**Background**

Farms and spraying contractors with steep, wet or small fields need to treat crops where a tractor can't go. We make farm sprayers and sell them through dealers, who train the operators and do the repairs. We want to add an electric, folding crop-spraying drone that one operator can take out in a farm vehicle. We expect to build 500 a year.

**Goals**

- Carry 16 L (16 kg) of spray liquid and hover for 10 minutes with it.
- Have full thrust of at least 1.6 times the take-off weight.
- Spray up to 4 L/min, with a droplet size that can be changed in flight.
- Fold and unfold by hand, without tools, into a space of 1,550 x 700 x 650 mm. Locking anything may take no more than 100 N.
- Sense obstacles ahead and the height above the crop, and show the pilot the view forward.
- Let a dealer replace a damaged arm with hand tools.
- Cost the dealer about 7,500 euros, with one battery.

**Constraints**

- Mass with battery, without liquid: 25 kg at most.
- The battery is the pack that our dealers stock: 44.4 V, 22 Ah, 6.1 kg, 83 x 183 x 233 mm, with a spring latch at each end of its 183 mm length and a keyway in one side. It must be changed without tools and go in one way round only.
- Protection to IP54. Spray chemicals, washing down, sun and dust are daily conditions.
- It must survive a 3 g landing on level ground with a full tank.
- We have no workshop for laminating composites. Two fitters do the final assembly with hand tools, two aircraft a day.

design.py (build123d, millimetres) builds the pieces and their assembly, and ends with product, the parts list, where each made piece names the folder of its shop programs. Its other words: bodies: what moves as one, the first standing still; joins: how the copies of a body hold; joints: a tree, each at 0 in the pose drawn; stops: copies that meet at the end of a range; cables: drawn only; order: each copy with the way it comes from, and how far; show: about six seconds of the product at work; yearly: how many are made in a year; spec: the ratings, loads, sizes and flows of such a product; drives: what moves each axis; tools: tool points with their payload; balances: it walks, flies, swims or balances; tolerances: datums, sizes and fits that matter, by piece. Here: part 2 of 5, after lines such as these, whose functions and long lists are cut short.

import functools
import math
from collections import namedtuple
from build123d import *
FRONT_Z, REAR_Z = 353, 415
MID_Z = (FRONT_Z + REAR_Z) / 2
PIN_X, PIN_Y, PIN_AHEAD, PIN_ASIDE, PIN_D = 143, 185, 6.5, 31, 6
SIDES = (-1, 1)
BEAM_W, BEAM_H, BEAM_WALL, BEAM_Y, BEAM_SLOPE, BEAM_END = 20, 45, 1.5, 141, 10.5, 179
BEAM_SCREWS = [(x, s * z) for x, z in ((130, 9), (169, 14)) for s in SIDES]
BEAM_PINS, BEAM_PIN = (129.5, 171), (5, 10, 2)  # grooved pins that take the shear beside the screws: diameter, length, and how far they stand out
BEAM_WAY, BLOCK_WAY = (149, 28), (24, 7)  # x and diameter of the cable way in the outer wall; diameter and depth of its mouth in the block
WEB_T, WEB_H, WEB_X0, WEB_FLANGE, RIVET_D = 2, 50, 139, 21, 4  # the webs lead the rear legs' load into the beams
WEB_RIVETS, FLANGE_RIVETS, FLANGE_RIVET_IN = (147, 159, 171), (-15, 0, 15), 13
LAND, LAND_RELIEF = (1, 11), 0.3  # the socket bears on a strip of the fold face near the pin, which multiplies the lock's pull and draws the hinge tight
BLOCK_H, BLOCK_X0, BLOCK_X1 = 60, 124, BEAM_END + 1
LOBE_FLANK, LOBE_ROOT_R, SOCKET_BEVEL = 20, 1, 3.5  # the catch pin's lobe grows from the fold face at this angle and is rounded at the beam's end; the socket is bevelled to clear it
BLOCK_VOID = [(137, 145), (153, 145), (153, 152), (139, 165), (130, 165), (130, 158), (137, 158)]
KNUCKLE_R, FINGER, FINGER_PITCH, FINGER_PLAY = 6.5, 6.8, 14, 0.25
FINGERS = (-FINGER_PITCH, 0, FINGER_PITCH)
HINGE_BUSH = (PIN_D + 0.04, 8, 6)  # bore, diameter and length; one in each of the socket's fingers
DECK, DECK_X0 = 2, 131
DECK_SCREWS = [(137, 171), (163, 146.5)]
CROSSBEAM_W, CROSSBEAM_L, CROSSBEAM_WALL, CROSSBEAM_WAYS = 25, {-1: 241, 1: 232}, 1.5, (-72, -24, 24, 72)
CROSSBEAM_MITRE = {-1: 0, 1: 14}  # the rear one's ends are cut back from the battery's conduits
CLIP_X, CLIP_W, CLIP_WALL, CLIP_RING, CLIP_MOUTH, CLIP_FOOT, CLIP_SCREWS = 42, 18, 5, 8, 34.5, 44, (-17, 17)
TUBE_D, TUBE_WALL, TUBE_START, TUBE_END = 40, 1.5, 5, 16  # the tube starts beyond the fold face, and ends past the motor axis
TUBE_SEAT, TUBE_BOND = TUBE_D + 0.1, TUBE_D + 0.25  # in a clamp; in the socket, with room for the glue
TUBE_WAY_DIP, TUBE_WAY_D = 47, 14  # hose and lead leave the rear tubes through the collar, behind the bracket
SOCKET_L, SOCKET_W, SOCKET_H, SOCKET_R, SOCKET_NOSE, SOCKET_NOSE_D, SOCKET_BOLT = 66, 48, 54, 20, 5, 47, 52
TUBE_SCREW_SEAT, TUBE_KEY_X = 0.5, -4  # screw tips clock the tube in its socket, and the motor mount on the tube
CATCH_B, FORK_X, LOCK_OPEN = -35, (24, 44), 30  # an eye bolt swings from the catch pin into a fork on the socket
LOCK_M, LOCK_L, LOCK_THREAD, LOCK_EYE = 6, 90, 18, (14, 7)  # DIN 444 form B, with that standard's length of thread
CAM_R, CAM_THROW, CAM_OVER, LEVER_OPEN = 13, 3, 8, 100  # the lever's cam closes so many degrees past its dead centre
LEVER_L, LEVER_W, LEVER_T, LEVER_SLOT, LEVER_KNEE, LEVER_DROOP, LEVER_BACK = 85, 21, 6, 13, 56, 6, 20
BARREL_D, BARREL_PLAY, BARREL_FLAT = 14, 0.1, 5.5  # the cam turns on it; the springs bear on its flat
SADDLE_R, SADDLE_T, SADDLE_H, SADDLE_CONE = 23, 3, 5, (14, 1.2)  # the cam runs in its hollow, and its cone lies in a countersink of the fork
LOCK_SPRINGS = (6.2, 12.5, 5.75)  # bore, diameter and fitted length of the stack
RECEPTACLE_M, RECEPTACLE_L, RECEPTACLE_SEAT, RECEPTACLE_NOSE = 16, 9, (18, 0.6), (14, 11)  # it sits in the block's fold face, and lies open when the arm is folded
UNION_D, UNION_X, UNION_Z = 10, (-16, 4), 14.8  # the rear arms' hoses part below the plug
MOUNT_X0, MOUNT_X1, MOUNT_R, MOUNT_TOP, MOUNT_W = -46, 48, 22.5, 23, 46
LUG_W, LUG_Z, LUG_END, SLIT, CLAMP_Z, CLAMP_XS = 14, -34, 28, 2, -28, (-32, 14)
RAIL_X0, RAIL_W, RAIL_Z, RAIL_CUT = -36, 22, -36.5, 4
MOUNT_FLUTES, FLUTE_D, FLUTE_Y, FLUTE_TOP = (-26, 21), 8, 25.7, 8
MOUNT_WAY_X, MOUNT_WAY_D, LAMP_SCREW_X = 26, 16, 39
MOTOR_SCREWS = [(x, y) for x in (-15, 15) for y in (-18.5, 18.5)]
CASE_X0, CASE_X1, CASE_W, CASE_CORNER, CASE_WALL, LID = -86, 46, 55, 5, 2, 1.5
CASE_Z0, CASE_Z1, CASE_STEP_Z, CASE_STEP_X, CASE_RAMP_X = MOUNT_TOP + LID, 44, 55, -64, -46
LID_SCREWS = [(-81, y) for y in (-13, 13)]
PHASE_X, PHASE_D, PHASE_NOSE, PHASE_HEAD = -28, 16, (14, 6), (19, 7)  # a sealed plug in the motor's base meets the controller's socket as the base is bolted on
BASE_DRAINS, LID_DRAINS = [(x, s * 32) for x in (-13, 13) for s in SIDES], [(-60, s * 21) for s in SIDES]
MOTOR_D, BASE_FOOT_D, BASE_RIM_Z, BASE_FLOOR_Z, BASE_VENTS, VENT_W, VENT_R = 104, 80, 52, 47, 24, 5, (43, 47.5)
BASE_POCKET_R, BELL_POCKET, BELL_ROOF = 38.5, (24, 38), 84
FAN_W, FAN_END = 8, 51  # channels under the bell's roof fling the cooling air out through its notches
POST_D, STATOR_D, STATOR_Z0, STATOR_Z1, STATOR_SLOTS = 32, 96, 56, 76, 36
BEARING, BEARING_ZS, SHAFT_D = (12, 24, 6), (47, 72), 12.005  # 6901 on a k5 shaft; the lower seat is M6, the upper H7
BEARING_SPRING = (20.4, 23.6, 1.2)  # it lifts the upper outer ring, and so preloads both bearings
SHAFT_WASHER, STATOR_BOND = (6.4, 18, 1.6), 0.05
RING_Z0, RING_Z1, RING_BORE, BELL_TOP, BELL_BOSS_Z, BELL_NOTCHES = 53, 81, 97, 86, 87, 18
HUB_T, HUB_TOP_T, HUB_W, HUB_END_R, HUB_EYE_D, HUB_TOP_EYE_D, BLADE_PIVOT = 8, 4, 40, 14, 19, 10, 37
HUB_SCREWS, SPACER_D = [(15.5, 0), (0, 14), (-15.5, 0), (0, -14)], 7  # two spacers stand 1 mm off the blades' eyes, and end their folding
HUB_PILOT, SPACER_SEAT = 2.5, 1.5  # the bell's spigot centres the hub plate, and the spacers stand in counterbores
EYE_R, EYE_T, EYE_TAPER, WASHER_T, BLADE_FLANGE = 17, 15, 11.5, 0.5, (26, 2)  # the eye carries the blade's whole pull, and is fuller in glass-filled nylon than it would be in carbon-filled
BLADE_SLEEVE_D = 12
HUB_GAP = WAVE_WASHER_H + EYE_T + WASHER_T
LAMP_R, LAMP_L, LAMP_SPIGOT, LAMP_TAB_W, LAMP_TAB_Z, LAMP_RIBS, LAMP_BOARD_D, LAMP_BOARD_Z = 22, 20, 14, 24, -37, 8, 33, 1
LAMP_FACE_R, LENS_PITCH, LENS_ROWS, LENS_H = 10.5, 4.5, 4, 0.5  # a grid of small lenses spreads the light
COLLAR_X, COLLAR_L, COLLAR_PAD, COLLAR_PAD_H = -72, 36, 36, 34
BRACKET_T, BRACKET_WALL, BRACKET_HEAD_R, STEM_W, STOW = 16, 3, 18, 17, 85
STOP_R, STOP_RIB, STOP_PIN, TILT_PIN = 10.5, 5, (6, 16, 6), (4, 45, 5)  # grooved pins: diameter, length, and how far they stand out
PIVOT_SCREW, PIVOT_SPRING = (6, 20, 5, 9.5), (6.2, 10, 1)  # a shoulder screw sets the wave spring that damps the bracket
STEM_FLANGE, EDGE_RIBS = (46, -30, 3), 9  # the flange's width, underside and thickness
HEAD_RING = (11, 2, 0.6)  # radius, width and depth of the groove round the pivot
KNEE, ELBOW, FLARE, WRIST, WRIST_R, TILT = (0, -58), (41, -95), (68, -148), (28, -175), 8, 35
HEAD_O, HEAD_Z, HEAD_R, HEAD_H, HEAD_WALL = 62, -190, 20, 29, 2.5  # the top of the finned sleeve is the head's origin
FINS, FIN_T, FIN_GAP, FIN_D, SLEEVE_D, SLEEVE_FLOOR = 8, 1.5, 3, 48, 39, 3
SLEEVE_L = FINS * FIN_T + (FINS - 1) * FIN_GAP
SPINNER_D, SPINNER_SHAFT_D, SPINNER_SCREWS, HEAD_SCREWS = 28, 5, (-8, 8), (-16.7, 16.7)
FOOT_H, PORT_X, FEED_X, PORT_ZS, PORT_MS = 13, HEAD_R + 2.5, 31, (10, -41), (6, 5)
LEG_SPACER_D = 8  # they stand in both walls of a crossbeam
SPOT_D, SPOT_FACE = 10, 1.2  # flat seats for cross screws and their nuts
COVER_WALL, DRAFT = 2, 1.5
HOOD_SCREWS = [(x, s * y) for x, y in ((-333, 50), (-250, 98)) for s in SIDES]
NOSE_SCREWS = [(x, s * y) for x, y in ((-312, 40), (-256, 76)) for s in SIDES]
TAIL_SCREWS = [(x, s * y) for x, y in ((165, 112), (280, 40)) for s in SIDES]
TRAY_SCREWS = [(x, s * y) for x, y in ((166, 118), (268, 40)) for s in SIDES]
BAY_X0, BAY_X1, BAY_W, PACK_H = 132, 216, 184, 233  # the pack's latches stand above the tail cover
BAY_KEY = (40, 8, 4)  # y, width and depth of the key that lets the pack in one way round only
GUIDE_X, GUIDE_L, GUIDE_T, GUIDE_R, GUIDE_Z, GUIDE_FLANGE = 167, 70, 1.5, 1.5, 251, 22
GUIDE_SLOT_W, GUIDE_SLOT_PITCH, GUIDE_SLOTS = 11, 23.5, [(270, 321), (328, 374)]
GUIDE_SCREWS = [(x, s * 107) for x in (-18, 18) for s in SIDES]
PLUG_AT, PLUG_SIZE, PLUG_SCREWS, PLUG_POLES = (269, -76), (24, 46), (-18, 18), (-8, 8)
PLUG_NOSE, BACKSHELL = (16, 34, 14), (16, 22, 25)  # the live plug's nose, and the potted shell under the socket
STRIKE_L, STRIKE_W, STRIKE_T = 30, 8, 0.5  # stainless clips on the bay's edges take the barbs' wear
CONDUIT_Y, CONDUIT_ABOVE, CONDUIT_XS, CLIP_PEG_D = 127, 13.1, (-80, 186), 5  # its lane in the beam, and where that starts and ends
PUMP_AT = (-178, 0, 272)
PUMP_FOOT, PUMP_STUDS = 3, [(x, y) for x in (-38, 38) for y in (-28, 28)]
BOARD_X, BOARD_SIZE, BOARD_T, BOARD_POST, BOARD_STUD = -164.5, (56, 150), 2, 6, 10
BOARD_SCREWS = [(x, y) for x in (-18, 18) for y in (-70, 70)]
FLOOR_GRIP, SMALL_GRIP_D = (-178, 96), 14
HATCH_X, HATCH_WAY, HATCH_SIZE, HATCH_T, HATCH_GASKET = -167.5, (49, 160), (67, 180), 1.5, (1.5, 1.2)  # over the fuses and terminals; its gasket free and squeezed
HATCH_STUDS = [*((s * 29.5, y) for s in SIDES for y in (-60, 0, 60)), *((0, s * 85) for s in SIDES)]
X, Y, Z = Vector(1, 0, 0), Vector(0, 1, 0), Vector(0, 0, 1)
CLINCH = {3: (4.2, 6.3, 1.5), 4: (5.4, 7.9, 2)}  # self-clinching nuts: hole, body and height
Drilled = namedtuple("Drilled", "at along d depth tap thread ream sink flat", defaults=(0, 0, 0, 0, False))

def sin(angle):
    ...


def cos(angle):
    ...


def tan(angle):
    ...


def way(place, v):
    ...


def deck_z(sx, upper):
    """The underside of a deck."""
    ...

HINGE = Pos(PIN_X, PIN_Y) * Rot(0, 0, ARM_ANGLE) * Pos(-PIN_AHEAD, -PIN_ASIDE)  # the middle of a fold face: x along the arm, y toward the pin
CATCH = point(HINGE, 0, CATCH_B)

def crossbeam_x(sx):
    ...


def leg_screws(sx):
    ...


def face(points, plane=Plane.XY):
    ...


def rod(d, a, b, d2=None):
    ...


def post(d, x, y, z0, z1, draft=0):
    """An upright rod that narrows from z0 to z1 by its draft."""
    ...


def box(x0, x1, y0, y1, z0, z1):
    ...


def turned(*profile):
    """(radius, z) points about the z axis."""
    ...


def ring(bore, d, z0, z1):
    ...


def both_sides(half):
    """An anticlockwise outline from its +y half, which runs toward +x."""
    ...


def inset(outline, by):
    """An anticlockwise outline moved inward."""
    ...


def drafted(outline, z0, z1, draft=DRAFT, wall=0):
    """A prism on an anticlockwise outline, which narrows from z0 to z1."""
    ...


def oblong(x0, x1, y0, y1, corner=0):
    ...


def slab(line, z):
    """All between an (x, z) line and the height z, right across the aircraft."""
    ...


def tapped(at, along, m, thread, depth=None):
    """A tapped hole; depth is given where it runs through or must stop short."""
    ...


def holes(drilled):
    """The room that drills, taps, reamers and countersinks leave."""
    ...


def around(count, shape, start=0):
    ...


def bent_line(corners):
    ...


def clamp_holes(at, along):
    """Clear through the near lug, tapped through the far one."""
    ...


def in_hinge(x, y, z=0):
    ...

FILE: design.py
def block_section():
    """With the hinge's knuckle at one end of the fold face, and the catch pin's lobe at the other."""
    k, inner, outer = KNUCKLE_R, PIN_ASIDE - KNUCKLE_R, PIN_ASIDE + KNUCKLE_R
    lobe, low, root = Vector(k * cos(LOBE_FLANK), CATCH_B + k * sin(LOBE_FLANK)), -LAND_RELIEF, in_hinge(BLOCK_X1, BEAM_Y)
    with BuildSketch() as section:
        with BuildLine():
            Polyline((PIN_AHEAD, outer), (-12, outer), in_hinge(BLOCK_X0, BEAM_Y), root, in_hinge(BLOCK_X1, BEAM_Y - 4), (-k, CATCH_B))
            ThreePointArc((-k, CATCH_B), (0, CATCH_B - k), lobe)
            Polyline(lobe, (low, lobe.Y + (lobe.X - low) / tan(LOBE_FLANK)), (low, LAND[0] - 1), (0, LAND[0]), (0, LAND[1]), (low, LAND[1] + 1), (low, inner), (PIN_AHEAD, inner))
            ThreePointArc((PIN_AHEAD, inner), (PIN_AHEAD + k, PIN_ASIDE), (PIN_AHEAD, outer))
        make_face()
        fillet(section.vertices().sort_by_distance(root)[0], LOBE_ROOT_R)
        void = face([in_hinge(*p) for p in BLOCK_VOID])
        add(void.fillet_2d(2, void.vertices()), mode=Mode.SUBTRACT)
    return section.sketch.face()


def block_holes():
    inward = way(HINGE.inverse(), Y)
    return [*(Drilled((x, y, BLOCK_H / 2), -Z, 5.8, BLOCK_H + 2, ream=PIN_D + 0.02, sink=PIN_D + 1) for x, y in ((PIN_AHEAD, PIN_ASIDE), (0, CATCH_B))),
            tapped((0, 0, 0), -X, RECEPTACLE_M, RECEPTACLE_L + 3, 36), Drilled((0, 0, 0), -X, *RECEPTACLE_SEAT, flat=True),
            *(tapped((0, 0, s * UNION_Z), -X, UNION_D, 2 - UNION_X[0], 32) for s in SIDES),
            *(tapped(in_hinge(x, y, s * BLOCK_H / 2), Z * -s, 4, 10) for x, y in DECK_SCREWS for s in SIDES),
            *(tapped(in_hinge(x, BEAM_Y, z), inward, 5, 10, 11.5) for x, z in BEAM_SCREWS),
            *(Drilled(in_hinge(x, BEAM_Y), inward, BEAM_PIN[0], BEAM_PIN[1] - BEAM_PIN[2] + 0.5, sink=BEAM_PIN[0] + 0.6) for x in BEAM_PINS)]


BLOCK_MOUTH = Drilled(in_hinge(BEAM_WAY[0], BEAM_Y), way(HINGE.inverse(), Y), *BLOCK_WAY, flat=True)
# y of the round end, the way that it opens, z, width and x of the floor: the slots for the socket's fingers and for the lock bolt's eye
BLOCK_SLOTS = [*((19, 1, z, FINGER + 2 * FINGER_PLAY, -1.5) for z in FINGERS), (CATCH_B + 11.5, -1, 0, LOCK_EYE[1] + 0.5, -8.5)]


def make_corner_block():
    """In the frame of the fold face; one block serves all four corners."""
    with BuildPart() as block:
        extrude(block_section(), amount=BLOCK_H / 2, both=True)
        for y, out, z, width, floor in BLOCK_SLOTS:
            with BuildSketch(Plane.YZ.offset(floor)):
                with Locations((y + 15 * out, z)):
                    SlotOverall(30, width)
            extrude(amount=30, mode=Mode.SUBTRACT)
        add(holes([*block_holes(), BLOCK_MOUTH]), mode=Mode.SUBTRACT)
    return block.part


def crossbeam_holes(sx):
    legs = [Drilled((p.X - crossbeam_x(sx), p.Y, s * BLOCK_H / 2), Z * -s, LEG_SPACER_D + 0.1, CROSSBEAM_WALL + 1) for p in leg_screws(sx) for s in SIDES]
    rivets = [Drilled((-CROSSBEAM_W / 2, s * (BEAM_Y - BEAM_W - FLANGE_RIVET_IN), z), X, RIVET_D + 0.1, CROSSBEAM_WALL + 1) for s in SIDES for z in FLANGE_RIVETS if sx > 0]
    return legs + rivets + [Drilled((s * CROSSBEAM_W / 2, y, 0), X * -s, 32, CROSSBEAM_WALL + 1) for y in CROSSBEAM_WAYS for s in SIDES]


def crossbeam(sx):
    with BuildPart() as beam:
        with BuildSketch(Plane.XZ):
            Rectangle(CROSSBEAM_W, BLOCK_H)
            Rectangle(CROSSBEAM_W - 2 * CROSSBEAM_WALL, BLOCK_H - 2 * CROSSBEAM_WALL, mode=Mode.SUBTRACT)
        extrude(amount=CROSSBEAM_L[sx] / 2, both=True)
        if mitre := CROSSBEAM_MITRE[sx]:
            for s in SIDES:
                split(bisect_by=Plane((-CROSSBEAM_W / 2, s * CROSSBEAM_L[sx] / 2, 0), z_dir=(sin(mitre), s * cos(mitre), 0)), keep=Keep.BOTTOM)
        add(holes(crossbeam_holes(sx)), mode=Mode.SUBTRACT)
    return beam.part


def make_front_crossbeam():
    return crossbeam(-1)


def make_rear_crossbeam():
    return crossbeam(1)


WEB_X1 = crossbeam_x(1) - CROSSBEAM_W / 2
WEB_HOLES = [*((RIVET_D + 0.1, x, 0) for x in WEB_RIVETS), *((10, x, z) for x, z in BEAM_SCREWS if x > WEB_X0)]


def make_leg_web():
    """An angle of sheet. z = 0 lies on the beam's inner face and the flange on the rear crossbeam; turned over, it serves the other side."""
    t, x = WEB_T, WEB_X1
    with BuildPart() as web:
        with BuildSketch(Plane.XZ) as angle:
            Polygon((WEB_X0, 0), (x, 0), (x, WEB_FLANGE), (x - t, WEB_FLANGE), (x - t, t), (WEB_X0, t), align=None)
            for corner, radius in (((x, 0, 0), 2 * t), ((x - t, t, 0), t)):
                fillet(angle.vertices().sort_by_distance(corner)[0], radius)
        extrude(amount=WEB_H / 2, both=True)
        add([post(d, a, b, -1, t + 1) for d, a, b in WEB_HOLES], mode=Mode.SUBTRACT)
        add([rod(RIVET_D + 0.1, (x - t - 1, y, FLANGE_RIVET_IN), (x + 1, y, FLANGE_RIVET_IN)) for y in FLANGE_RIVETS], mode=Mode.SUBTRACT)
    return web.part


def mirrored(spots):
    return [(x, s * y) for x, y in spots for s in SIDES]


def deck(sx, far, plain, windows, drilled, keys=()):
    """A deck plate about the middle of the aircraft: far is the +y half of its outline beyond the corner block."""
    near = [(DECK_X0 - 5, 110), (DECK_X0, 116)] if sx > 0 else []
    half = [*near, (DECK_X0, 186), (PIN_X - 4, PIN_Y + 6.5), (PIN_X + 6, PIN_Y + 4.5), (CATCH.X + 6, CATCH.Y + 7), *far]
    rounds = [(PIN_D + 0.2, sx * x, y) for x, y in mirrored([(PIN_X, PIN_Y), (CATCH.X, CATCH.Y)])]
    rounds += [(4.5, sx * x, y) for x, y in mirrored(DECK_SCREWS)] + [(5.5, p.X, p.Y) for p in leg_screws(sx)] + plain
    with BuildPart() as plate:
        with BuildSketch() as outline:
            Polygon(*both_sides([(sx * x, y) for x, y in half[::sx]]), align=None)
            fillet(outline.vertices(), 3)
            for x0, x1, y0, y1 in windows:
                with Locations(((x0 + x1) / 2, (y0 + y1) / 2)):
                    RectangleRounded(x1 - x0, y1 - y0, 4, mode=Mode.SUBTRACT)
            for x, y, width, depth in keys:
                with Locations((x, y)):
                    RectangleRounded(2 * depth, width, 1.5)
            for d, x, y in rounds:
                with Locations((x, y)):
                    Circle(d / 2, mode=Mode.SUBTRACT)
        extrude(amount=DECK)
        if drilled:
            add(holes(drilled), mode=Mode.SUBTRACT)
    return plate.part


def deck_holes(d, spots):
    """Drilled to size, for pressed-in nuts and studs."""
    return [Drilled((x, y, DECK), -Z, d, DECK + 1) for x, y in spots]


BOARD_POSTS = [(BOARD_X + x, y) for x, y in BOARD_SCREWS]
PUMP_POSTS = [(PUMP_AT[0] + x, y) for x, y in PUMP_STUDS]
GUIDE_POSTS = [(GUIDE_X + x, y) for x, y in GUIDE_SCREWS]
FRONT_FLOOR_HOLES = deck_holes(CLINCH[3][0], HOOD_SCREWS + NOSE_SCREWS) + deck_holes(4, PUMP_POSTS)
REAR_FLOOR_HOLES = deck_holes(CLINCH[3][0], TRAY_SCREWS) + deck_holes(CLINCH[4][0], GUIDE_POSTS)
REAR_ROOF_HOLES = deck_holes(CLINCH[3][0], TAIL_SCREWS)
HATCH_POSTS = [(HATCH_X + x, y) for x, y in HATCH_STUDS]
FRONT_ROOF_HOLES = deck_holes(3, HATCH_POSTS)
METER_WAY = (-246, 0)
CONDUIT_CLIPS = [(PLUG_AT[0], -10, 90), (PLUG_AT[0], 65, 90), *((208, s * CONDUIT_Y, 0) for s in SIDES)]  # x, y and heading
PACK_X = (BAY_X0 + BAY_X1) / 2 + 0.2
TAIL_DECK = [(214, 138), (256, 124), (298, 88)]


def make_front_floor(drilled=True):
    plain = [(3.5, *p) for p in BOARD_POSTS] + [(MOUNT_WAY_D, *METER_WAY), (SMALL_GRIP_D + 4, *FLOOR_GRIP)]
    windows = [(-297, -271, -58, -30), (-297, -271, 30, 58), (-330, -304, -22, 22)]
    return deck(-1, [(214, 124), (236, 117), (256, 106), (340, 56)], plain, windows, FRONT_FLOOR_HOLES if drilled else [])


def make_front_roof(drilled=True):
    """Its shelf before the hatch carries the flight controller."""
    (l, w), far = HATCH_WAY, [(CATCH.X + 14, CATCH.Y - 8), (224, 121), (232, 90), (255, 84)]
    return deck(-1, far, [], [(HATCH_X - l / 2, HATCH_X + l / 2, -w / 2, w / 2)], FRONT_ROOF_HOLES if drilled else [])


def hatch_plate(thickness, opening=None):
    with BuildPart() as plate:
        with BuildSketch():
            RectangleRounded(*HATCH_SIZE, 5)
            with Locations(HATCH_STUDS):
                Circle(1.7, mode=Mode.SUBTRACT)
            if opening:
                RectangleRounded(*opening, 4, mode=Mode.SUBTRACT)
        extrude(amount=thickness)
    return plate.part


def make_hatch():
    return hatch_plate(HATCH_T)


def make_hatch_gasket():
    return hatch_plate(HATCH_GASKET[0], HATCH_WAY)


def make_rear_floor(drilled=True):
    bay = (BAY_X0 - 1, BAY_X1 + 0.5, -BAY_W / 2 - 3.5, BAY_W / 2 + 3.5)
    return deck(1, TAIL_DECK, [], [bay], REAR_FLOOR_HOLES if drilled else [])


def make_rear_roof(drilled=True):
    """Thrust squeezes it from both sides, so no thin strip runs before the bay: two ears part the tank from the battery."""
    bay, gap = (BAY_X0, BAY_X1 + 0.5, -BAY_W / 2, BAY_W / 2), (BAY_X0 - 16, BAY_X0 + 10, 16 - BAY_W / 2, BAY_W / 2 - 16)
    (x, y), (l, w, _) = PLUG_AT, BACKSHELL
    notches = (PACK_X - STRIKE_L / 2 - 4.5, PACK_X + STRIKE_L / 2 + 4.5, -BAY_W / 2 - STRIKE_T, BAY_W / 2 + STRIKE_T)
    plug = (x - l / 2 - 0.5, x + l / 2 + 0.5, y - w / 2 - 0.5, y + w / 2 + 0.5)
    plain = [(3.4, x, y + b) for b in PLUG_SCREWS] + [(CLIP_PEG_D, a, b) for a, b, _ in CONDUIT_CLIPS]
    return deck(1, TAIL_DECK, plain, [bay, gap, notches, plug], REAR_ROOF_HOLES if drilled else [], [(bay[1], *BAY_KEY)])


GUIDE_H = deck_z(1, False) + DECK - GUIDE_Z  # to the underside of the flanges


def make_battery_guide():
    """A hat section of sheet; z = 0 is its underside."""
    y, t, r = BAY_W / 2, GUIDE_T, GUIDE_R
    half = [(y + t, 0), (y + t, GUIDE_H), (y + GUIDE_FLANGE, GUIDE_H), (y + GUIDE_FLANGE, GUIDE_H + t), (y, GUIDE_H + t), (y, t)]
    with BuildPart() as guide:
        with BuildSketch(Plane.YZ) as hat:
            Polygon(*half, *[(-a, b) for a, b in half[::-1]], align=None)
            for corners, radius in (((half[0], half[4]), r + t), ((half[1], half[5]), r)):
                fillet([v for v in hat.vertices() if any(math.dist((abs(v.X), v.Y), c) < 0.01 for c in corners)], radius)
        extrude(amount=GUIDE_L / 2, both=True)
        with BuildSketch(Plane.XZ):
            for z0, z1 in GUIDE_SLOTS:
                with Locations([(k * GUIDE_SLOT_PITCH, (z0 + z1) / 2 - GUIDE_Z) for k in (-1, 0, 1)]):
                    SlotOverall(z1 - z0, GUIDE_SLOT_W, rotation=90)
        extrude(amount=y + 2 * t, both=True, mode=Mode.SUBTRACT)
        add([post(5, x, b, GUIDE_H - 1, GUIDE_H + 3) for x, b in GUIDE_SCREWS], mode=Mode.SUBTRACT)
    return guide.part


CRADLE = Vector(PIN_Y + PIN_ASIDE - BEAM_Y, REAR_Z - MID_Z - CLIP_X * tan(BEAM_SLOPE))
CLIP_HOLES = [Drilled((0, y, 0), X, 4.2, CLIP_WALL + 0.2) for y in CLIP_SCREWS]

def make_arm_clip(drilled=True):
    """Hard polyurethane, 72 Shore D: the folded tube snaps past the lips of its cradle, which holds it with about 80 N."""
    r, c, w = TUBE_D / 2, CRADLE, CLIP_W / 2
    lip = math.sqrt(r * r - CLIP_MOUTH ** 2 / 4)
    foot = oblong(0, CLIP_WALL, -CLIP_FOOT / 2, CLIP_FOOT / 2)
    struts = [[(2, -11), (18, -11), (c.X - 10, c.Y - 23), (c.X - 14, c.Y - 17), (17, -5), (2, -5)],
              [(2, 6), (20, 6), (c.X - 16, c.Y + 11), (c.X - 16, c.Y + 18), (17, 12), (2, 12)]]
    mouth = [(c.X + x, c.Y + y) for x, y in both_sides([(0, 10), (lip, CLIP_MOUTH / 2), (lip + 8, r + 1.5), (lip + 8.5, 30), (40, 30)])]
    with BuildPart() as clip:
        add([drafted(outline, 0, w, 0.6) for outline in [foot, *struts]] + [post(2 * (r + CLIP_RING), c.X, c.Y, 0, w, 0.6)])
        extrude(face([(2, -8), (18, -8), (c.X - 13, c.Y - 19), (c.X - 17, c.Y + 15), (17, 9), (2, 9)]), amount=1.5, dir=Z)
        add([post(2 * r, c.X, c.Y, 0, w, -0.6), drafted(mouth, 0, w, -0.6)], mode=Mode.SUBTRACT)
        mirror(about=Plane.XY)
        if drilled:
            add(holes(CLIP_HOLES), mode=Mode.SUBTRACT)
    return clip.part


# ---- Arm root

FORK_T, FORK_GAP, FORK_TIP, FORK_R, CUTTER_R = 7, LOCK_M + 1, CATCH_B - 10, 2, 5.5
FORK_ZS = [s * (FORK_GAP + FORK_T) / 2 for s in SIDES]


def socket_section(bore=TUBE_BOND):
    """The extrusion: x across the arm, y up."""
    with BuildSketch() as section:
        RectangleRounded(SOCKET_W, SOCKET_H, SOCKET_R)
        add([face(oblong(0, PIN_ASIDE + KNUCKLE_R + 0.5, z - FINGER / 2, z + FINGER / 2)) for z in FINGERS])
        add([face(oblong(FORK_TIP - 0.5, 0, z - FORK_T / 2, z + FORK_T / 2)) for z in FORK_ZS])
        Circle(bore / 2, mode=Mode.SUBTRACT)
    return section.sketch.face()


def socket_flanks(seat_r=CUTTER_R):
    """What the mill leaves of the fins, seen from above: the pin's side and the lock's side, with this radius beside the saddle's seat."""
    y, k = SOCKET_W / 2, KNUCKLE_R
    web = Vector(PIN_AHEAD, PIN_ASIDE) + Vector(cos(30), sin(30)) * k
    knuckle = Wire([Edge.make_line((0, y - 2), (0, PIN_ASIDE)), Edge.make_three_point_arc((0, PIN_ASIDE), (PIN_AHEAD, PIN_ASIDE + k), web)])
    foot = Vector(web.X + (web.Y - y) * tan(30), y)
    pin_side = Wire([*knuckle.edges(), *bent_line([(web, 0), (foot, CUTTER_R), (Vector(SOCKET_L, y), 0)]).edges()])
    back, seat = FORK_X
    root = bent_line([(Vector(SOCKET_L, -y), 0), (Vector(seat, -y), seat_r), (Vector(seat, CATCH_B), 0)]) if seat_r else Wire.make_polygon([(SOCKET_L, -y), (seat, -y), (seat, CATCH_B)], False)
    fork = bent_line([(Vector(seat, CATCH_B), 0), (Vector(seat, FORK_TIP), FORK_R), (Vector(back, FORK_TIP), FORK_R), (Vector(back, -y), CUTTER_R), (Vector(0, -y), 0)])
    return pin_side, Wire([*root.edges(), *fork.edges()])


def socket_holes():
    top = FINGERS[-1] + FINGER / 2
    return [Drilled((PIN_AHEAD, PIN_ASIDE, top), -Z, HINGE_BUSH[1] - 0.2, 2 * top + 2, ream=HINGE_BUSH[1], sink=HINGE_BUSH[1] + 0.6),
            *(tapped((SOCKET_BOLT, 0, s * (SOCKET_H / 2 - TUBE_SCREW_SEAT)), Z * -s, 5, 8.5, 10) for s in SIDES)]


FORK_SINK = Drilled((FORK_X[1], CATCH_B, 0), -X, LOCK_M, SADDLE_CONE[0] / 2, sink=SADDLE_CONE[0] + 0.2)
SOCKET_SEATS = [FORK_SINK, *(Drilled((SOCKET_BOLT, 0, s * SOCKET_H / 2), Z * -s, SPOT_D, TUBE_SCREW_SEAT, flat=True) for s in SIDES)]
BEVEL_EDGE = Vector(SOCKET_BEVEL, -SOCKET_W / 2), Vector(0, SOCKET_BEVEL / tan(LOBE_FLANK) - SOCKET_W / 2)


def make_arm_socket():
    pin_side, lock_side = socket_flanks(0)
    plan = Face(Wire([*pin_side.edges(), Edge.make_line(pin_side @ 1, lock_side @ 0), *lock_side.edges(), Edge.make_line(lock_side @ 1, pin_side @ 0)]))
    with BuildPart() as socket:
        extrude(Plane.YZ * socket_section(), amount=SOCKET_L, dir=X)
        extrude(plan, amount=SOCKET_H, both=True, mode=Mode.INTERSECT)
        extrude(face([*BEVEL_EDGE, (0, -SOCKET_W / 2)]), amount=SOCKET_H, both=True, mode=Mode.SUBTRACT)
        with BuildSketch(Plane.YZ.offset(SOCKET_L)):
            Circle(SOCKET_H)
            Circle(SOCKET_NOSE_D / 2, mode=Mode.SUBTRACT)
        extrude(amount=-SOCKET_NOSE, mode=Mode.SUBTRACT)
        add(rod(TUBE_BOND + 1.2, X * SOCKET_L, X * (SOCKET_L - 0.6), TUBE_BOND), mode=Mode.SUBTRACT)
        add(holes(socket_holes() + SOCKET_SEATS), mode=Mode.SUBTRACT)
    return socket.part


def cam_reach(opened):
    """From the barrel's axis to the floor of the saddle, with the lever opened so far."""
    angle = opened - CAM_OVER
    return CAM_THROW * cos(angle) + SADDLE_R - math.sqrt((SADDLE_R - CAM_R) ** 2 - (CAM_THROW * sin(angle)) ** 2)


BARREL_X, SADDLE_LIFT = FORK_X[1] + SADDLE_T + cam_reach(0), cam_reach(0) - cam_reach(LEVER_OPEN)
CAM_CENTRE, LEVER_WEB_Y = Vector(-cos(CAM_OVER), -sin(CAM_OVER)) * CAM_THROW, -10.7
# x of the round end and y of the floor: open for the bolt's swing, then under the springs and their nut, then the bed that the bolt's tip stops the closed lever on
LEVER_STEPS = [(LOCK_M / 2 / sin(LEVER_OPEN) + LEVER_WEB_Y / tan(LEVER_OPEN), -CAM_R - 1), (22.5, -LOCK_SPRINGS[1] / 2 - 0.35), (LEVER_KNEE - 3, -LOCK_M / 2)]
LEVER_BORE = Drilled((0, 0, LEVER_W / 2), -Z, BARREL_D - 0.25, LEVER_W + 2, ream=BARREL_D, sink=BARREL_D + 0.6)


def lever_section():
    """x outward along the closed lever from the barrel's axis, y up."""
    top, under = -LOCK_M / 2, -LOCK_M / 2 - LEVER_T
    heel, crown = CAM_CENTRE + Vector(math.sqrt(CAM_R ** 2 - (under - CAM_CENTRE.Y) ** 2), under - CAM_CENTRE.Y), CAM_CENTRE + Vector(sin(LEVER_BACK), cos(LEVER_BACK)) * CAM_R
    neck, tips = Vector(crown.X + (crown.Y - top) / tan(LEVER_BACK), top), [Vector(LEVER_L, y - LEVER_DROOP) for y in (under, top)]
    knees = [Vector(LEVER_KNEE, y) for y in (under, top)]
    with BuildSketch() as section:
        with BuildLine():
            Polyline(heel, knees[0], *tips, knees[1], neck, crown)
            ThreePointArc(crown, CAM_CENTRE - X * CAM_R, heel)
        make_face()
        for corners, radius in (([heel], CUTTER_R), ([neck, *knees], 20), (tips, 2.5)):
            fillet([section.vertices().sort_by_distance(corner)[0] for corner in corners], radius)
    return section.sketch.face()


def make_lock_lever():
    """It lies beside the tube when it is closed, and hangs down when it is open, so that an unlocked arm shows from afar."""
    with BuildPart() as lever:
        extrude(lever_section(), amount=LEVER_W / 2, both=True)
        for end, floor in LEVER_STEPS:
            with BuildSketch(Plane.XZ.offset(-floor)):
                with Locations((end - 50, 0)):
                    SlotOverall(100, LEVER_SLOT)
            extrude(amount=-3 * CAM_R, mode=Mode.SUBTRACT)
        add(holes([LEVER_BORE]), mode=Mode.SUBTRACT)
    return lever.part


BARREL_R = (BARREL_D - BARREL_PLAY) / 2
BARREL_PROFILE = [(BARREL_R - 0.5, LEVER_W / 2), (BARREL_R, LEVER_W / 2 - 0.5), (BARREL_R, 0.5 - LEVER_W / 2), (BARREL_R - 0.5, -LEVER_W / 2)]
BARREL_HOLE = Drilled((BARREL_FLAT, 0, 0), -X, LOCK_M + 0.2, BARREL_D)


def make_lock_barrel():
    with BuildPart() as barrel:
        add(turned((0, LEVER_W / 2), *BARREL_PROFILE, (0, -LEVER_W / 2)))
        add([box(BARREL_FLAT, BARREL_D, -BARREL_D, BARREL_D, -LEVER_SLOT / 2, LEVER_SLOT / 2), *holes([BARREL_HOLE])], mode=Mode.SUBTRACT)
    return barrel.part


SADDLE_BORE = LOCK_M + 0.2
SADDLE_PROFILE = [(SADDLE_CONE[0] / 2 - SADDLE_CONE[1], -SADDLE_CONE[1]), (SADDLE_CONE[0] / 2, 0), (LEVER_W / 2, 0), (LEVER_W / 2, SADDLE_H)]


def make_lock_saddle():
    """z = 0 lies on the fork, and its hollow runs along y."""
    with BuildPart() as saddle:
        add(turned((SADDLE_BORE / 2, -SADDLE_CONE[1]), *SADDLE_PROFILE, (SADDLE_BORE / 2, SADDLE_H)))
        with BuildSketch(Plane.XZ):
            with Locations((0, SADDLE_T + SADDLE_R)):
                Circle(SADDLE_R)
        extrude(amount=LEVER_W, both=True, mode=Mode.SUBTRACT)
    return saddle.part


# ---- Propulsion unit


def clamp_section(*pads):
    """A ring for the arm tube with its lugs below and its pads; x across the arm, y up."""
    with BuildSketch() as section:
        Circle(MOUNT_R)
        add([face(outline) for outline in (*pads, oblong(-LUG_W / 2, LUG_W / 2, LUG_Z, 0, 1))])
        Circle(TUBE_SEAT / 2, mode=Mode.SUBTRACT)
    return section.sketch.face()


def clamp_slit():
    return box(MOUNT_X0 - 1, MOUNT_X1 + 1, -SLIT / 2, SLIT / 2, RAIL_Z - 1, 0)


def mount_section():
    w = MOUNT_W / 2
    return clamp_section([(-w + 3, 9), (w - 3, 9), (w, 12), (w, MOUNT_TOP), (-w, MOUNT_TOP), (-w, 12)], oblong(-RAIL_W / 2, RAIL_W / 2, RAIL_Z, LUG_Z + 1, 0.8))


def mount_holes():
    return [*(h for x in CLAMP_XS for h in clamp_holes((x, 0, CLAMP_Z), Y)), *(tapped((x, y, MOUNT_TOP), -Z, 4, 7) for x, y in MOTOR_SCREWS),
            tapped((TUBE_KEY_X, 0, MOUNT_TOP), -Z, 4, 5, 6.5), Drilled((MOUNT_WAY_X, 0, MOUNT_TOP), -Z, MOUNT_WAY_D + 0.5, 6),
            *(Drilled((LAMP_SCREW_X, s * MOUNT_R, 0), Y * -s, 2.5, 3.5) for s in SIDES)]


def make_motor_mount():
    with BuildPart() as mount:
        extrude(Plane.YZ.offset(MOUNT_X0) * mount_section(), amount=MOUNT_X1 - MOUNT_X0, dir=X)
        add([box(x0, x1, -RAIL_W, RAIL_W, RAIL_Z - 1, z) for x0, x1, z in ((LUG_END, MOUNT_X1 + 1, -MOUNT_R), (MOUNT_X0 - 1, RAIL_X0, RAIL_Z + RAIL_CUT))], mode=Mode.SUBTRACT)
        add([post(FLUTE_D, x, s * FLUTE_Y, -MOUNT_R, FLUTE_TOP) for x in MOUNT_FLUTES for s in SIDES], mode=Mode.SUBTRACT)
        add([clamp_slit(), *holes(mount_holes())], mode=Mode.SUBTRACT)
    return mount.part


CASE_PLAN = oblong(CASE_X0, CASE_X1, -CASE_W / 2, CASE_W / 2, CASE_CORNER)
CASE_HOLES = [*(Drilled((x, y, CASE_Z1), -Z, 4.5, CASE_Z1 - CASE_Z0 + 1) for x, y in MOTOR_SCREWS), *(tapped((x, y, CASE_Z0), Z, 3, 7) for x, y in LID_SCREWS)]


def case_body(wall=0):
    skyline = [(CASE_X0 - 5, CASE_STEP_Z), (CASE_STEP_X, CASE_STEP_Z), (CASE_RAMP_X, CASE_Z1), (CASE_X1 + 5, CASE_Z1)]
    return drafted(CASE_PLAN, CASE_Z0 - bool(wall), CASE_STEP_Z + 1, DRAFT, wall) & slab([(x - wall / 3, z - wall) for x, z in skyline], 0)


def make_controller_case(drilled=True):
    with BuildPart() as case:
        add(case_body())
        add(case_body(CASE_WALL), mode=Mode.SUBTRACT)
        add([drafted(oblong(x - 8, x + 3.3, y - 3.3, y + 3.3, 1.5), CASE_Z0, CASE_STEP_Z - 1, -DRAFT) & case_body(CASE_WALL / 2) for x, y in LID_SCREWS])
        for x, y in MOTOR_SCREWS:
            add([post(8, x, y, CASE_Z0, CASE_Z1 - 1, -DRAFT), drafted(oblong(x - 1, x + 1, *sorted((y, math.copysign(CASE_W / 2 - 1.7, y)))), CASE_Z0, CASE_Z1 - 1, -DRAFT)])
        add(post(PHASE_D + 1, PHASE_X, 0, CASE_Z1 - 3, CASE_Z1 + 1), mode=Mode.SUBTRACT)
        if drilled:
            add(holes(CASE_HOLES), mode=Mode.SUBTRACT)
        else:
            add([post(3.8, x, y, CASE_Z0 - 1, CASE_Z1 + 1, 1) for x, y in MOTOR_SCREWS], mode=Mode.SUBTRACT)
    return case.part


def make_controller_lid():
    with BuildPart() as lid:
        with BuildSketch():
            add(face(CASE_PLAN))
            for d, spots in ((4.5, MOTOR_SCREWS), (3.4, LID_SCREWS), (MOUNT_WAY_D, [(MOUNT_WAY_X, 0)]), (8.5, [(TUBE_KEY_X, 0)]), (3, LID_DRAINS)):
                with Locations(spots):
                    Circle(d / 2, mode=Mode.SUBTRACT)
        extrude(amount=LID)
    return lid.part


POST_TOP, SEAT_R, SLIDE_R, RELIEF_R = BEARING_ZS[1] + BEARING[2], BEARING[1] / 2 - 0.005, BEARING[1] / 2 + 0.01, 10.5
SPRING_Z = BEARING_ZS[1] - BEARING_SPRING[2]
BASE_UNDER = [(SEAT_R + 0.5, CASE_Z1), (BASE_FOOT_D / 2, CASE_Z1), (MOTOR_D / 2, BASE_RIM_Z - 2), (MOTOR_D / 2, BASE_RIM_Z)]
BASE_POST = [(POST_D / 2 + 2, BASE_RIM_Z), (POST_D / 2 + 2, STATOR_Z0), ((POST_D - STATOR_BOND) / 2, STATOR_Z0),
             ((POST_D - STATOR_BOND) / 2, POST_TOP - 0.5), (POST_D / 2 - 0.5, POST_TOP)]
BASE_BORE = [(SLIDE_R + 0.5, POST_TOP), (SLIDE_R, POST_TOP - 0.5), (SLIDE_R, SPRING_Z), (RELIEF_R, SPRING_Z), (RELIEF_R, BEARING_ZS[0] + BEARING[2]),
             (SEAT_R, BEARING_ZS[0] + BEARING[2]), (SEAT_R, CASE_Z1 + 0.5)]
BASE_HOLES = [Drilled((x, y, CASE_Z1), Z, d, BASE_FLOOR_Z - CASE_Z1 + 1) for d, x, y in [(PHASE_D, PHASE_X, 0), *((4.5, *p) for p in MOTOR_SCREWS + BASE_DRAINS)]]


def make_motor_base():
    with BuildPart() as base:
        add(turned(*BASE_UNDER, *BASE_POST, *BASE_BORE))
        add(ring(POST_D + 4, 2 * BASE_POCKET_R, BASE_FLOOR_Z, BASE_RIM_Z), mode=Mode.SUBTRACT)
        with BuildSketch(Plane.XY.offset(CASE_Z1)):
            with PolarLocations(sum(VENT_R) / 2, BASE_VENTS):
                SlotCenterToCenter(VENT_R[1] - VENT_R[0], VENT_W)
        extrude(amount=BASE_RIM_Z - CASE_Z1 + 1, mode=Mode.SUBTRACT)
        add(holes(BASE_HOLES), mode=Mode.SUBTRACT)
    return base.part


PILOT_TOP = BELL_BOSS_Z + HUB_PILOT
SHAFT_HEAD, SHAFT_TOP = (15.5, 2.2), PILOT_TOP - 0.5
SHAFT_PROFILE = [(SHAFT_HEAD[0] / 2, BEARING_ZS[0] - SHAFT_HEAD[1]), (SHAFT_HEAD[0] / 2, BEARING_ZS[0]),
                 (SHAFT_D / 2, BEARING_ZS[0]), (SHAFT_D / 2, SHAFT_TOP - 0.6), (SHAFT_D / 2 - 0.6, SHAFT_TOP)]
SHAFT_HOLE = tapped((0, 0, SHAFT_TOP), -Z, 6, 13)


def make_motor_shaft():
    with BuildPart() as shaft:
        add(turned((0, SHAFT_PROFILE[0][1]), *SHAFT_PROFILE, (0, SHAFT_TOP)))
        add(holes([SHAFT_HOLE]), mode=Mode.SUBTRACT)
    return shaft.part


BELL_BOSS_R, NOTCH_D, NOTCH_R, PILOT_R = 24, 6, 51.5, HUB_EYE_D / 2 - 0.02
BELL_UNDER = [(7.75, POST_TOP), (7.75, POST_TOP + 1), (RING_BORE / 2 - 0.4, POST_TOP + 1), (RING_BORE / 2, POST_TOP + 1.4), (RING_BORE / 2, RING_Z1), (MOTOR_D / 2, RING_Z1)]
BELL_OVER = [(MOTOR_D / 2, BELL_TOP - 0.5), (MOTOR_D / 2 - 0.5, BELL_TOP), (BELL_BOSS_R + 1, BELL_TOP), (BELL_BOSS_R, BELL_BOSS_Z),
             (PILOT_R, BELL_BOSS_Z), (PILOT_R, PILOT_TOP - 0.4), (PILOT_R - 0.4, PILOT_TOP)]
BELL_BORE = BEARING[0] + 0.03
BELL_HOLES = [tapped((x, y, BELL_BOSS_Z), -Z, 4, 9.5, 10) for x, y in HUB_SCREWS]


def make_rotor_cap():
    """The metal between its channels is the vanes of a fan: air comes in by the base's vents, crosses the windings and leaves by the notches."""
    with BuildPart() as cap:
        add(turned((BELL_BORE / 2, POST_TOP), *BELL_UNDER, *BELL_OVER, (BELL_BORE / 2, PILOT_TOP)))
        add(ring(2 * BELL_POCKET[0], 2 * BELL_POCKET[1], POST_TOP, BELL_ROOF), mode=Mode.SUBTRACT)
        start = sum(BELL_POCKET) / 2 - FAN_W / 2
        with BuildSketch(Plane.XY.offset(POST_TOP)):
            with PolarLocations((start + FAN_END) / 2, BELL_NOTCHES):
                SlotOverall(FAN_END - start, FAN_W)
        extrude(amount=BELL_ROOF - POST_TOP, mode=Mode.SUBTRACT)
        add(around(BELL_NOTCHES, post(NOTCH_D, NOTCH_R, 0, RING_Z1 - 0.1, BELL_TOP + 1)) + holes(BELL_HOLES), mode=Mode.SUBTRACT)
    return cap.part


def hub_plate(thickness, eye_d, drilled):
    with BuildPart() as plate:
        with BuildSketch() as outline:
            SlotCenterToCenter(2 * BLADE_PIVOT, 2 * HUB_END_R)
            Circle(HUB_W / 2)
            fillet(outline.vertices().filter_by_position(Axis.X, -HUB_W / 2, HUB_W / 2), 20)
            Circle(eye_d / 2, mode=Mode.SUBTRACT)
        extrude(amount=thickness)
        if drilled:
            add(holes(drilled), mode=Mode.SUBTRACT)
    return plate.part


HUB_HOLES = [Drilled((0, 0, 0), Z, HUB_EYE_D - 0.25, HUB_T + 2, ream=HUB_EYE_D, sink=HUB_EYE_D + 1), *(Drilled((x, y, HUB_T), -Z, 4.2, HUB_T + 1) for x, y in HUB_SCREWS),
             *(tapped((s * BLADE_PIVOT, 0, HUB_T), -Z, 6, HUB_T + 2.5, HUB_T + 4) for s in SIDES)]
HUB_SEATS = [Drilled((x, y, HUB_T), -Z, SPACER_D + 0.1, SPACER_SEAT, flat=True) for x, y in HUB_SCREWS]
HUB_TOP_HOLES = [*(Drilled((x, y, HUB_TOP_T), -Z, 4.2, HUB_TOP_T + 1, sink=9) for x, y in HUB_SCREWS),
                 *(Drilled((s * BLADE_PIVOT, 0, HUB_TOP_T), -Z, BLADE_SLEEVE_D + 0.1, HUB_TOP_T + 1) for s in SIDES)]


def make_hub_plate(drilled=True):
    return hub_plate(HUB_T, HUB_EYE_D - 3, HUB_HOLES + HUB_SEATS if drilled else [])


def make_hub_top_plate(drilled=True):
    return hub_plate(HUB_TOP_T, HUB_TOP_EYE_D, HUB_TOP_HOLES if drilled else [])


BLADE_SLEEVE_L, BLADE_SLEEVE_BORE, BLADE_SLEEVE_SINK = HUB_TOP_T + HUB_GAP, 6.2, 13.5  # countersunk for ISO 10642 M6
BLADE_SLEEVE_HOLE = Drilled((0, 0, BLADE_FLANGE[1]), -Z, BLADE_SLEEVE_BORE, BLADE_FLANGE[1] + BLADE_SLEEVE_L, sink=BLADE_SLEEVE_SINK)
BLADE_SLEEVE_PROFILE = [(BLADE_SLEEVE_D / 2 - 0.4, -BLADE_SLEEVE_L), (BLADE_SLEEVE_D / 2, 0.4 - BLADE_SLEEVE_L), (BLADE_SLEEVE_D / 2, 0), (BLADE_FLANGE[0] / 2, 0),
                        (BLADE_FLANGE[0] / 2, 1), (BLADE_FLANGE[0] / 2 - 2, BLADE_FLANGE[1])]


def make_blade_sleeve():
    """The screw clamps it to the hub plate, and the blade turns on it."""
    with BuildPart() as sleeve:
        add(turned((0, -BLADE_SLEEVE_L), *BLADE_SLEEVE_PROFILE, (0, BLADE_FLANGE[1])))
        add(holes([BLADE_SLEEVE_HOLE]), mode=Mode.SUBTRACT)
    return sleeve.part


LAMP_HOLES = [Drilled((s * TUBE_D / 2, 0, LAMP_SCREW_X - MOUNT_X1), X * -s, 1.8, 3.5) for s in SIDES]
LAMP_ROOM = [(17.7, -LAMP_SPIGOT), (17.3, LAMP_BOARD_Z), (16.1, LAMP_BOARD_Z), (15.9, 9.5), (11, 13), (10, 16.5), (0, LAMP_L - 2.5)]


def make_lamp_cap(drilled=True):
    """z = 0 lies on the mount's end, y is up; the tab throws light downward."""
    w = LAMP_TAB_W / 2
    with BuildPart() as cap:
        add(turned((19.7, -LAMP_SPIGOT), (19.95, 0), (LAMP_R, 0), (LAMP_R - 0.1, 2.5), (19.4, 3.5), (18.4, 11),
                   (13, 15), (12.3, 18), (LAMP_FACE_R, LAMP_L - LENS_H), (0, LAMP_L - LENS_H), *LAMP_ROOM[::-1]))
        with Locations([at for at in GridLocations(LENS_PITCH, LENS_PITCH, LENS_ROWS, LENS_ROWS) if at.position.length + LENS_PITCH / 2 < LAMP_FACE_R]):
            add(post(LENS_PITCH - 0.5, 0, 0, LAMP_L - LENS_H, LAMP_L, 60))
        add(around(LAMP_RIBS, drafted(oblong(17, LAMP_R - 0.5, -1, 1), 2, 12, 1), 180 / LAMP_RIBS))
        add(drafted([(-w, LAMP_TAB_Z + 4), (-w + 4, LAMP_TAB_Z), (w - 4, LAMP_TAB_Z), (w, LAMP_TAB_Z + 4), (w, -14), (0, -18), (-w, -14)], 0, 10, 1))
        add([drafted(oblong(x - 4.3, x + 4.3, LAMP_TAB_Z + 2.5, -15, 1.5), -0.01, 8, 1).cut(post(40.2, 0, 0, -1, 9, -1)) for x in (-5.3, 5.3)], mode=Mode.SUBTRACT)
        if drilled:
            add(holes(LAMP_HOLES), mode=Mode.SUBTRACT)
    return cap.part


# ---- Atomiser


def collar_section():
    h = COLLAR_PAD_H / 2
    return clamp_section(oblong(0, COLLAR_PAD, -h, h, 1))


def tube_way(sy):
    return Vector(0, sy * cos(TUBE_WAY_DIP), -sin(TUBE_WAY_DIP))


COLLAR_HOLES = [Drilled(tube_way(1) * 31, -tube_way(1), TUBE_WAY_D, 15, flat=True), *clamp_holes((0, 0, CLAMP_Z), Y), tapped((0, COLLAR_PAD, 0), -Y, PIVOT_SCREW[2], 15, 18),
                Drilled((0, COLLAR_PAD, 0), -Y, PIVOT_SCREW[0], PIVOT_SCREW[1] - BRACKET_T - PIVOT_SPRING[2], flat=True),
                Drilled((0, COLLAR_PAD, -STOP_R), -Y, STOP_PIN[0], STOP_PIN[1] - STOP_PIN[2] + 0.5, sink=STOP_PIN[0] + 0.6)]


def make_atomiser_collar():
    with BuildPart() as collar:
        extrude(Plane.YZ * collar_section(), amount=COLLAR_L / 2, both=True)
        add([clamp_slit(), *holes(COLLAR_HOLES)], mode=Mode.SUBTRACT)
    return collar.part


FLARE_ANGLE, WRIST_BACK, TILT_PIN_R = 37, -2, 12
FLARE_GAP = (Vector(FLARE) - Vector(WRIST)).dot(Vector(sin(FLARE_ANGLE), -cos(FLARE_ANGLE)))
TILT_PIN_ANGLE = FLARE_ANGLE - math.degrees(math.asin((FLARE_GAP + TILT_PIN[0] / 2) / TILT_PIN_R)) - TILT
TILT_PINS = [(WRIST_BACK - TILT_PIN[0] / 2, 14), (TILT_PIN_R * cos(TILT_PIN_ANGLE), TILT_PIN_R * sin(TILT_PIN_ANGLE))]  # from the wrist: they end the head's tilt


def bracket_outline(by=0):
    """The cranked blade below the round head, moved inward by so much."""
    w, back = STEM_W / 2, WRIST[0] + WRIST_BACK
    toe = (back, FLARE[1] - (FLARE[0] - back) * tan(FLARE_ANGLE))
    p = inset([(-w, -8), (-w, KNEE[1] - 1), (11, -94), (back, -146), toe, FLARE, ELBOW, (w, KNEE[1] + 8), (w, -8)], by)
    return Wire([Edge.make_line(p[0], p[1]), Edge.make_three_point_arc(*p[1:4]), Edge.make_line(p[3], p[4]), Edge.make_line(p[4], p[5]),
                 Edge.make_three_point_arc(*p[5:8]), Edge.make_line(p[7], p[8]), Edge.make_line(p[8], p[0])])


def bracket_blade(wall=0):
    depth = BRACKET_T - 1 - wall
    return Solid.make_loft([bracket_outline(wall), bracket_outline(wall + depth * tan(1)).translate(Z * -depth)], ruled=True)


def make_right_bracket():
    """x outward, y up; z = 0 is its open back, and the face is at -z. The hose runs in its hollow."""
    t, depth, r = BRACKET_T, BRACKET_T - BRACKET_WALL, BRACKET_HEAD_R
    with BuildPart() as bracket:
        add(bracket_blade())
        add([post(2 * r, 0, 0, 0, -t, 1), post(STEM_W - 1, *KNEE, -1, -t, 1), post(2 * WRIST_R, *WRIST, 0, -t, 1)])
        width, under, thick = STEM_FLANGE
        add(drafted(oblong(-width / 2, width / 2, under, under + thick), 0, -depth, 1))
        edge = Edge.make_three_point_arc((STEM_W / 2, KNEE[1] + 8), ELBOW, FLARE)
        spots = [0.2 + 0.05 * k for k in range(EDGE_RIBS)]
        add([drafted(oblong(-1, 1, -1.5, 0.9), 0, -depth, 1).moved(Plane(edge @ at, x_dir=edge % at, z_dir=Z).location) for at in spots])
        add(bracket_blade(BRACKET_WALL).cut(post(2 * r - 0.4, 0, 0, 1, -t, -1), post(2 * WRIST_R - 0.4, *WRIST, 1, -t, -1)), mode=Mode.SUBTRACT)
        ring = post(2 * (r - BRACKET_WALL), 0, 0, 0, -depth, 1).cut(post(12, 0, 0, 1, -t, -1))
        stops = [drafted(oblong(0, r, *sorted((s * (STOP_PIN[0] / 2 + 0.05), s * (STOP_PIN[0] / 2 + STOP_RIB)))),
                         0.5, -t, -0.5).rotate(Axis.Z, a) for s, a in ((1, -90), (-1, -90 - STOW))]
        add(ring.cut(*stops, drafted(oblong(0, r, -1, 1), 0.5, -t, -0.5).rotate(Axis.Z, 45)), mode=Mode.SUBTRACT)
        at, wide, deep = HEAD_RING
        add(turned((at - wide / 2, -t), (at + wide / 2, -t), (at + wide / 2 - deep, deep - t), (at - wide / 2 + deep, deep - t)), mode=Mode.SUBTRACT)
        add([post(6.1, 0, 0, -t - 0.1, 1, -0.6), post(4.1, *WRIST, -t - 0.1, 1, -0.6)], mode=Mode.SUBTRACT)
    return bracket.part


def make_left_bracket():
    with BuildPart() as bracket:
        add(make_right_bracket())
        mirror(about=Plane.XY, mode=Mode.REPLACE)
    return bracket.part


HEAD_WRIST = Vector(WRIST[0] - HEAD_O, 0, WRIST[1] - HEAD_Z)
HEAD_WAY, HEAD_WAY_TURN = (-5, 0, 14), 40  # x, y and diameter of the hole for the grommet that seals hose and lead
HEAD_WEEPS = [Vector(cos(50), s * sin(50)) for s in SIDES]


def cup_room(top, low):
    return post(2 * (HEAD_R - HEAD_WALL), 0, 0, low - 1, top - HEAD_WALL, 1)


def head_cup(top, low, port, m, widest):
    """A cup that is open below, with two screw bosses and a pad for a push-in elbow; it narrows from the height widest."""
    pad = (low, port + 6) if widest == low else (top, low)
    with BuildPart() as cup:
        add(post(2 * HEAD_R, 0, 0, widest, top + low - widest, 1))
        add(drafted(oblong(12, PORT_X, -m, m), *pad, 0.5))
        add(cup_room(top, low), mode=Mode.SUBTRACT)
        add([drafted(oblong(-3.2, 3.2, *sorted((0.8 * y, 1.4 * y)), 1.5), low, top - 1, -0.6) & post(2 * HEAD_R - 2, 0, 0, low, top) for y in HEAD_SCREWS])
        add([post(3.2, 0, y, top + 1, low - 1, -0.6) for y in HEAD_SCREWS], mode=Mode.SUBTRACT)
    return cup.part


def port_hole(k):
    return tapped((PORT_X, 0, PORT_ZS[k]), -X, PORT_MS[k], 8, 9.5)


HEAD_CAP_HOLES = [port_hole(0), Drilled(HEAD_WRIST + Y * HEAD_R, -Y, 4.2, 2 * HEAD_R + 1),
                  *(Drilled(HEAD_WRIST + Vector(x, HEAD_R, z), -Y, TILT_PIN[0], 2 * HEAD_R + 1) for x, z in TILT_PINS),
                  *(Drilled(out * HEAD_R + Z * 2, -out, 2.5, HEAD_WALL + 1) for out in HEAD_WEEPS)]
HEAD_FOOT_HOLES = [port_hole(1)]


LUG_UNDER = [(HEAD_WRIST.X - 50, 17), (-HEAD_R - 1, 0), (HEAD_R + 40, 0)]

def head_lug(wall=0):
    """The hollow block that the bracket is bolted to."""
    x, z = HEAD_WRIST.X, HEAD_WRIST.Z
    skyline = [(x - 20, z + 19), (x + 1, z + 19), (x + 3, z + 8), (0, z + 8)]
    lug = drafted(oblong(x - 15, -12, -HEAD_R, HEAD_R), -0.1, z + 20, 0.6, wall) & slab([(a - wall, b - wall) for a, b in skyline], -10)
    return lug.cut(post(2 * HEAD_R + 0.4, 0, 0, -1, HEAD_H, -0.6) if wall else slab(LUG_UNDER, -10))


def make_head_cap(drilled=True):
    with BuildPart() as cap:
        add(head_lug())
        add([head_lug(3), post(2 * HEAD_R - 2, 0, 0, 0, HEAD_H)], mode=Mode.SUBTRACT)
        add(head_cup(HEAD_H, 0, PORT_ZS[0], PORT_MS[0], 0))
        ribs = [drafted(oblong(x - 1, x + 1, -HEAD_R, HEAD_R), HEAD_WRIST.Z - 6, HEAD_H + 5, -0.6) for x in (HEAD_WRIST.X - 3.6, HEAD_WRIST.X + 3.6)]
        add([rib & head_lug(1.5) for rib in ribs])  # they carry the wrist screw's squeeze
        add(post(HEAD_WAY[2], *HEAD_WAY[:2], HEAD_H - 4, HEAD_H + 1), mode=Mode.SUBTRACT)
        if drilled:
            add(holes(HEAD_CAP_HOLES), mode=Mode.SUBTRACT)
    return cap.part


SEAL = (SPINNER_SHAFT_D, 10, 4)


def make_head_foot(drilled=True):
    """The liquid enters its chamber and falls into the disc's well; a lip seal keeps it from the motor."""
    top = -SLEEVE_L
    with BuildPart() as foot:
        add(head_cup(top, top - FOOT_H, PORT_ZS[1], PORT_MS[1], top))
        add(turned(*oblong(HEAD_R - 1, HEAD_R + 3.5, top - 3, top)))
        add(post(SEAL[1] + 4, 0, 0, top - 1, top - SEAL[2] - 1.5, 1))
        add([post(SEAL[1], 0, 0, top + 1, top - SEAL[2]), post(SEAL[0] + 2, 0, 0, top, top - FOOT_H)], mode=Mode.SUBTRACT)
        if drilled:
            add(holes(HEAD_FOOT_HOLES), mode=Mode.SUBTRACT)
    return foot.part


SLEEVE_BORE = SPINNER_D + 0.1
SLEEVE_HOLES = [*(tapped((0, y, z), Z * s, 3, 8) for y in HEAD_SCREWS for z, s in ((0, -1), (-SLEEVE_L, 1))),
                *(Drilled((x, 0, -SLEEVE_L), Z, 3.2, SLEEVE_FLOOR + 1, sink=6.8) for x in SPINNER_SCREWS),
                Drilled((-SLEEVE_D / 2, 0, SLEEVE_FLOOR - SLEEVE_L), X, 2, (SLEEVE_D - SLEEVE_BORE) / 2 + 1)]  # the last drains the motor's bore


def make_finned_sleeve():
    with BuildPart() as sleeve:
        add(post(FIN_D, 0, 0, -SLEEVE_L, 0))
        for k in range(1, FINS):
            z = -k * (FIN_T + FIN_GAP)
            add(turned(*oblong(SLEEVE_D / 2, FIN_D, z, z + FIN_GAP)), mode=Mode.SUBTRACT)
        add([post(SLEEVE_BORE, 0, 0, 0, SLEEVE_FLOOR - SLEEVE_L), post(SPINNER_SHAFT_D + 1, 0, 0, 0, -SLEEVE_L), *holes(SLEEVE_HOLES)], mode=Mode.SUBTRACT)
    return sleeve.part
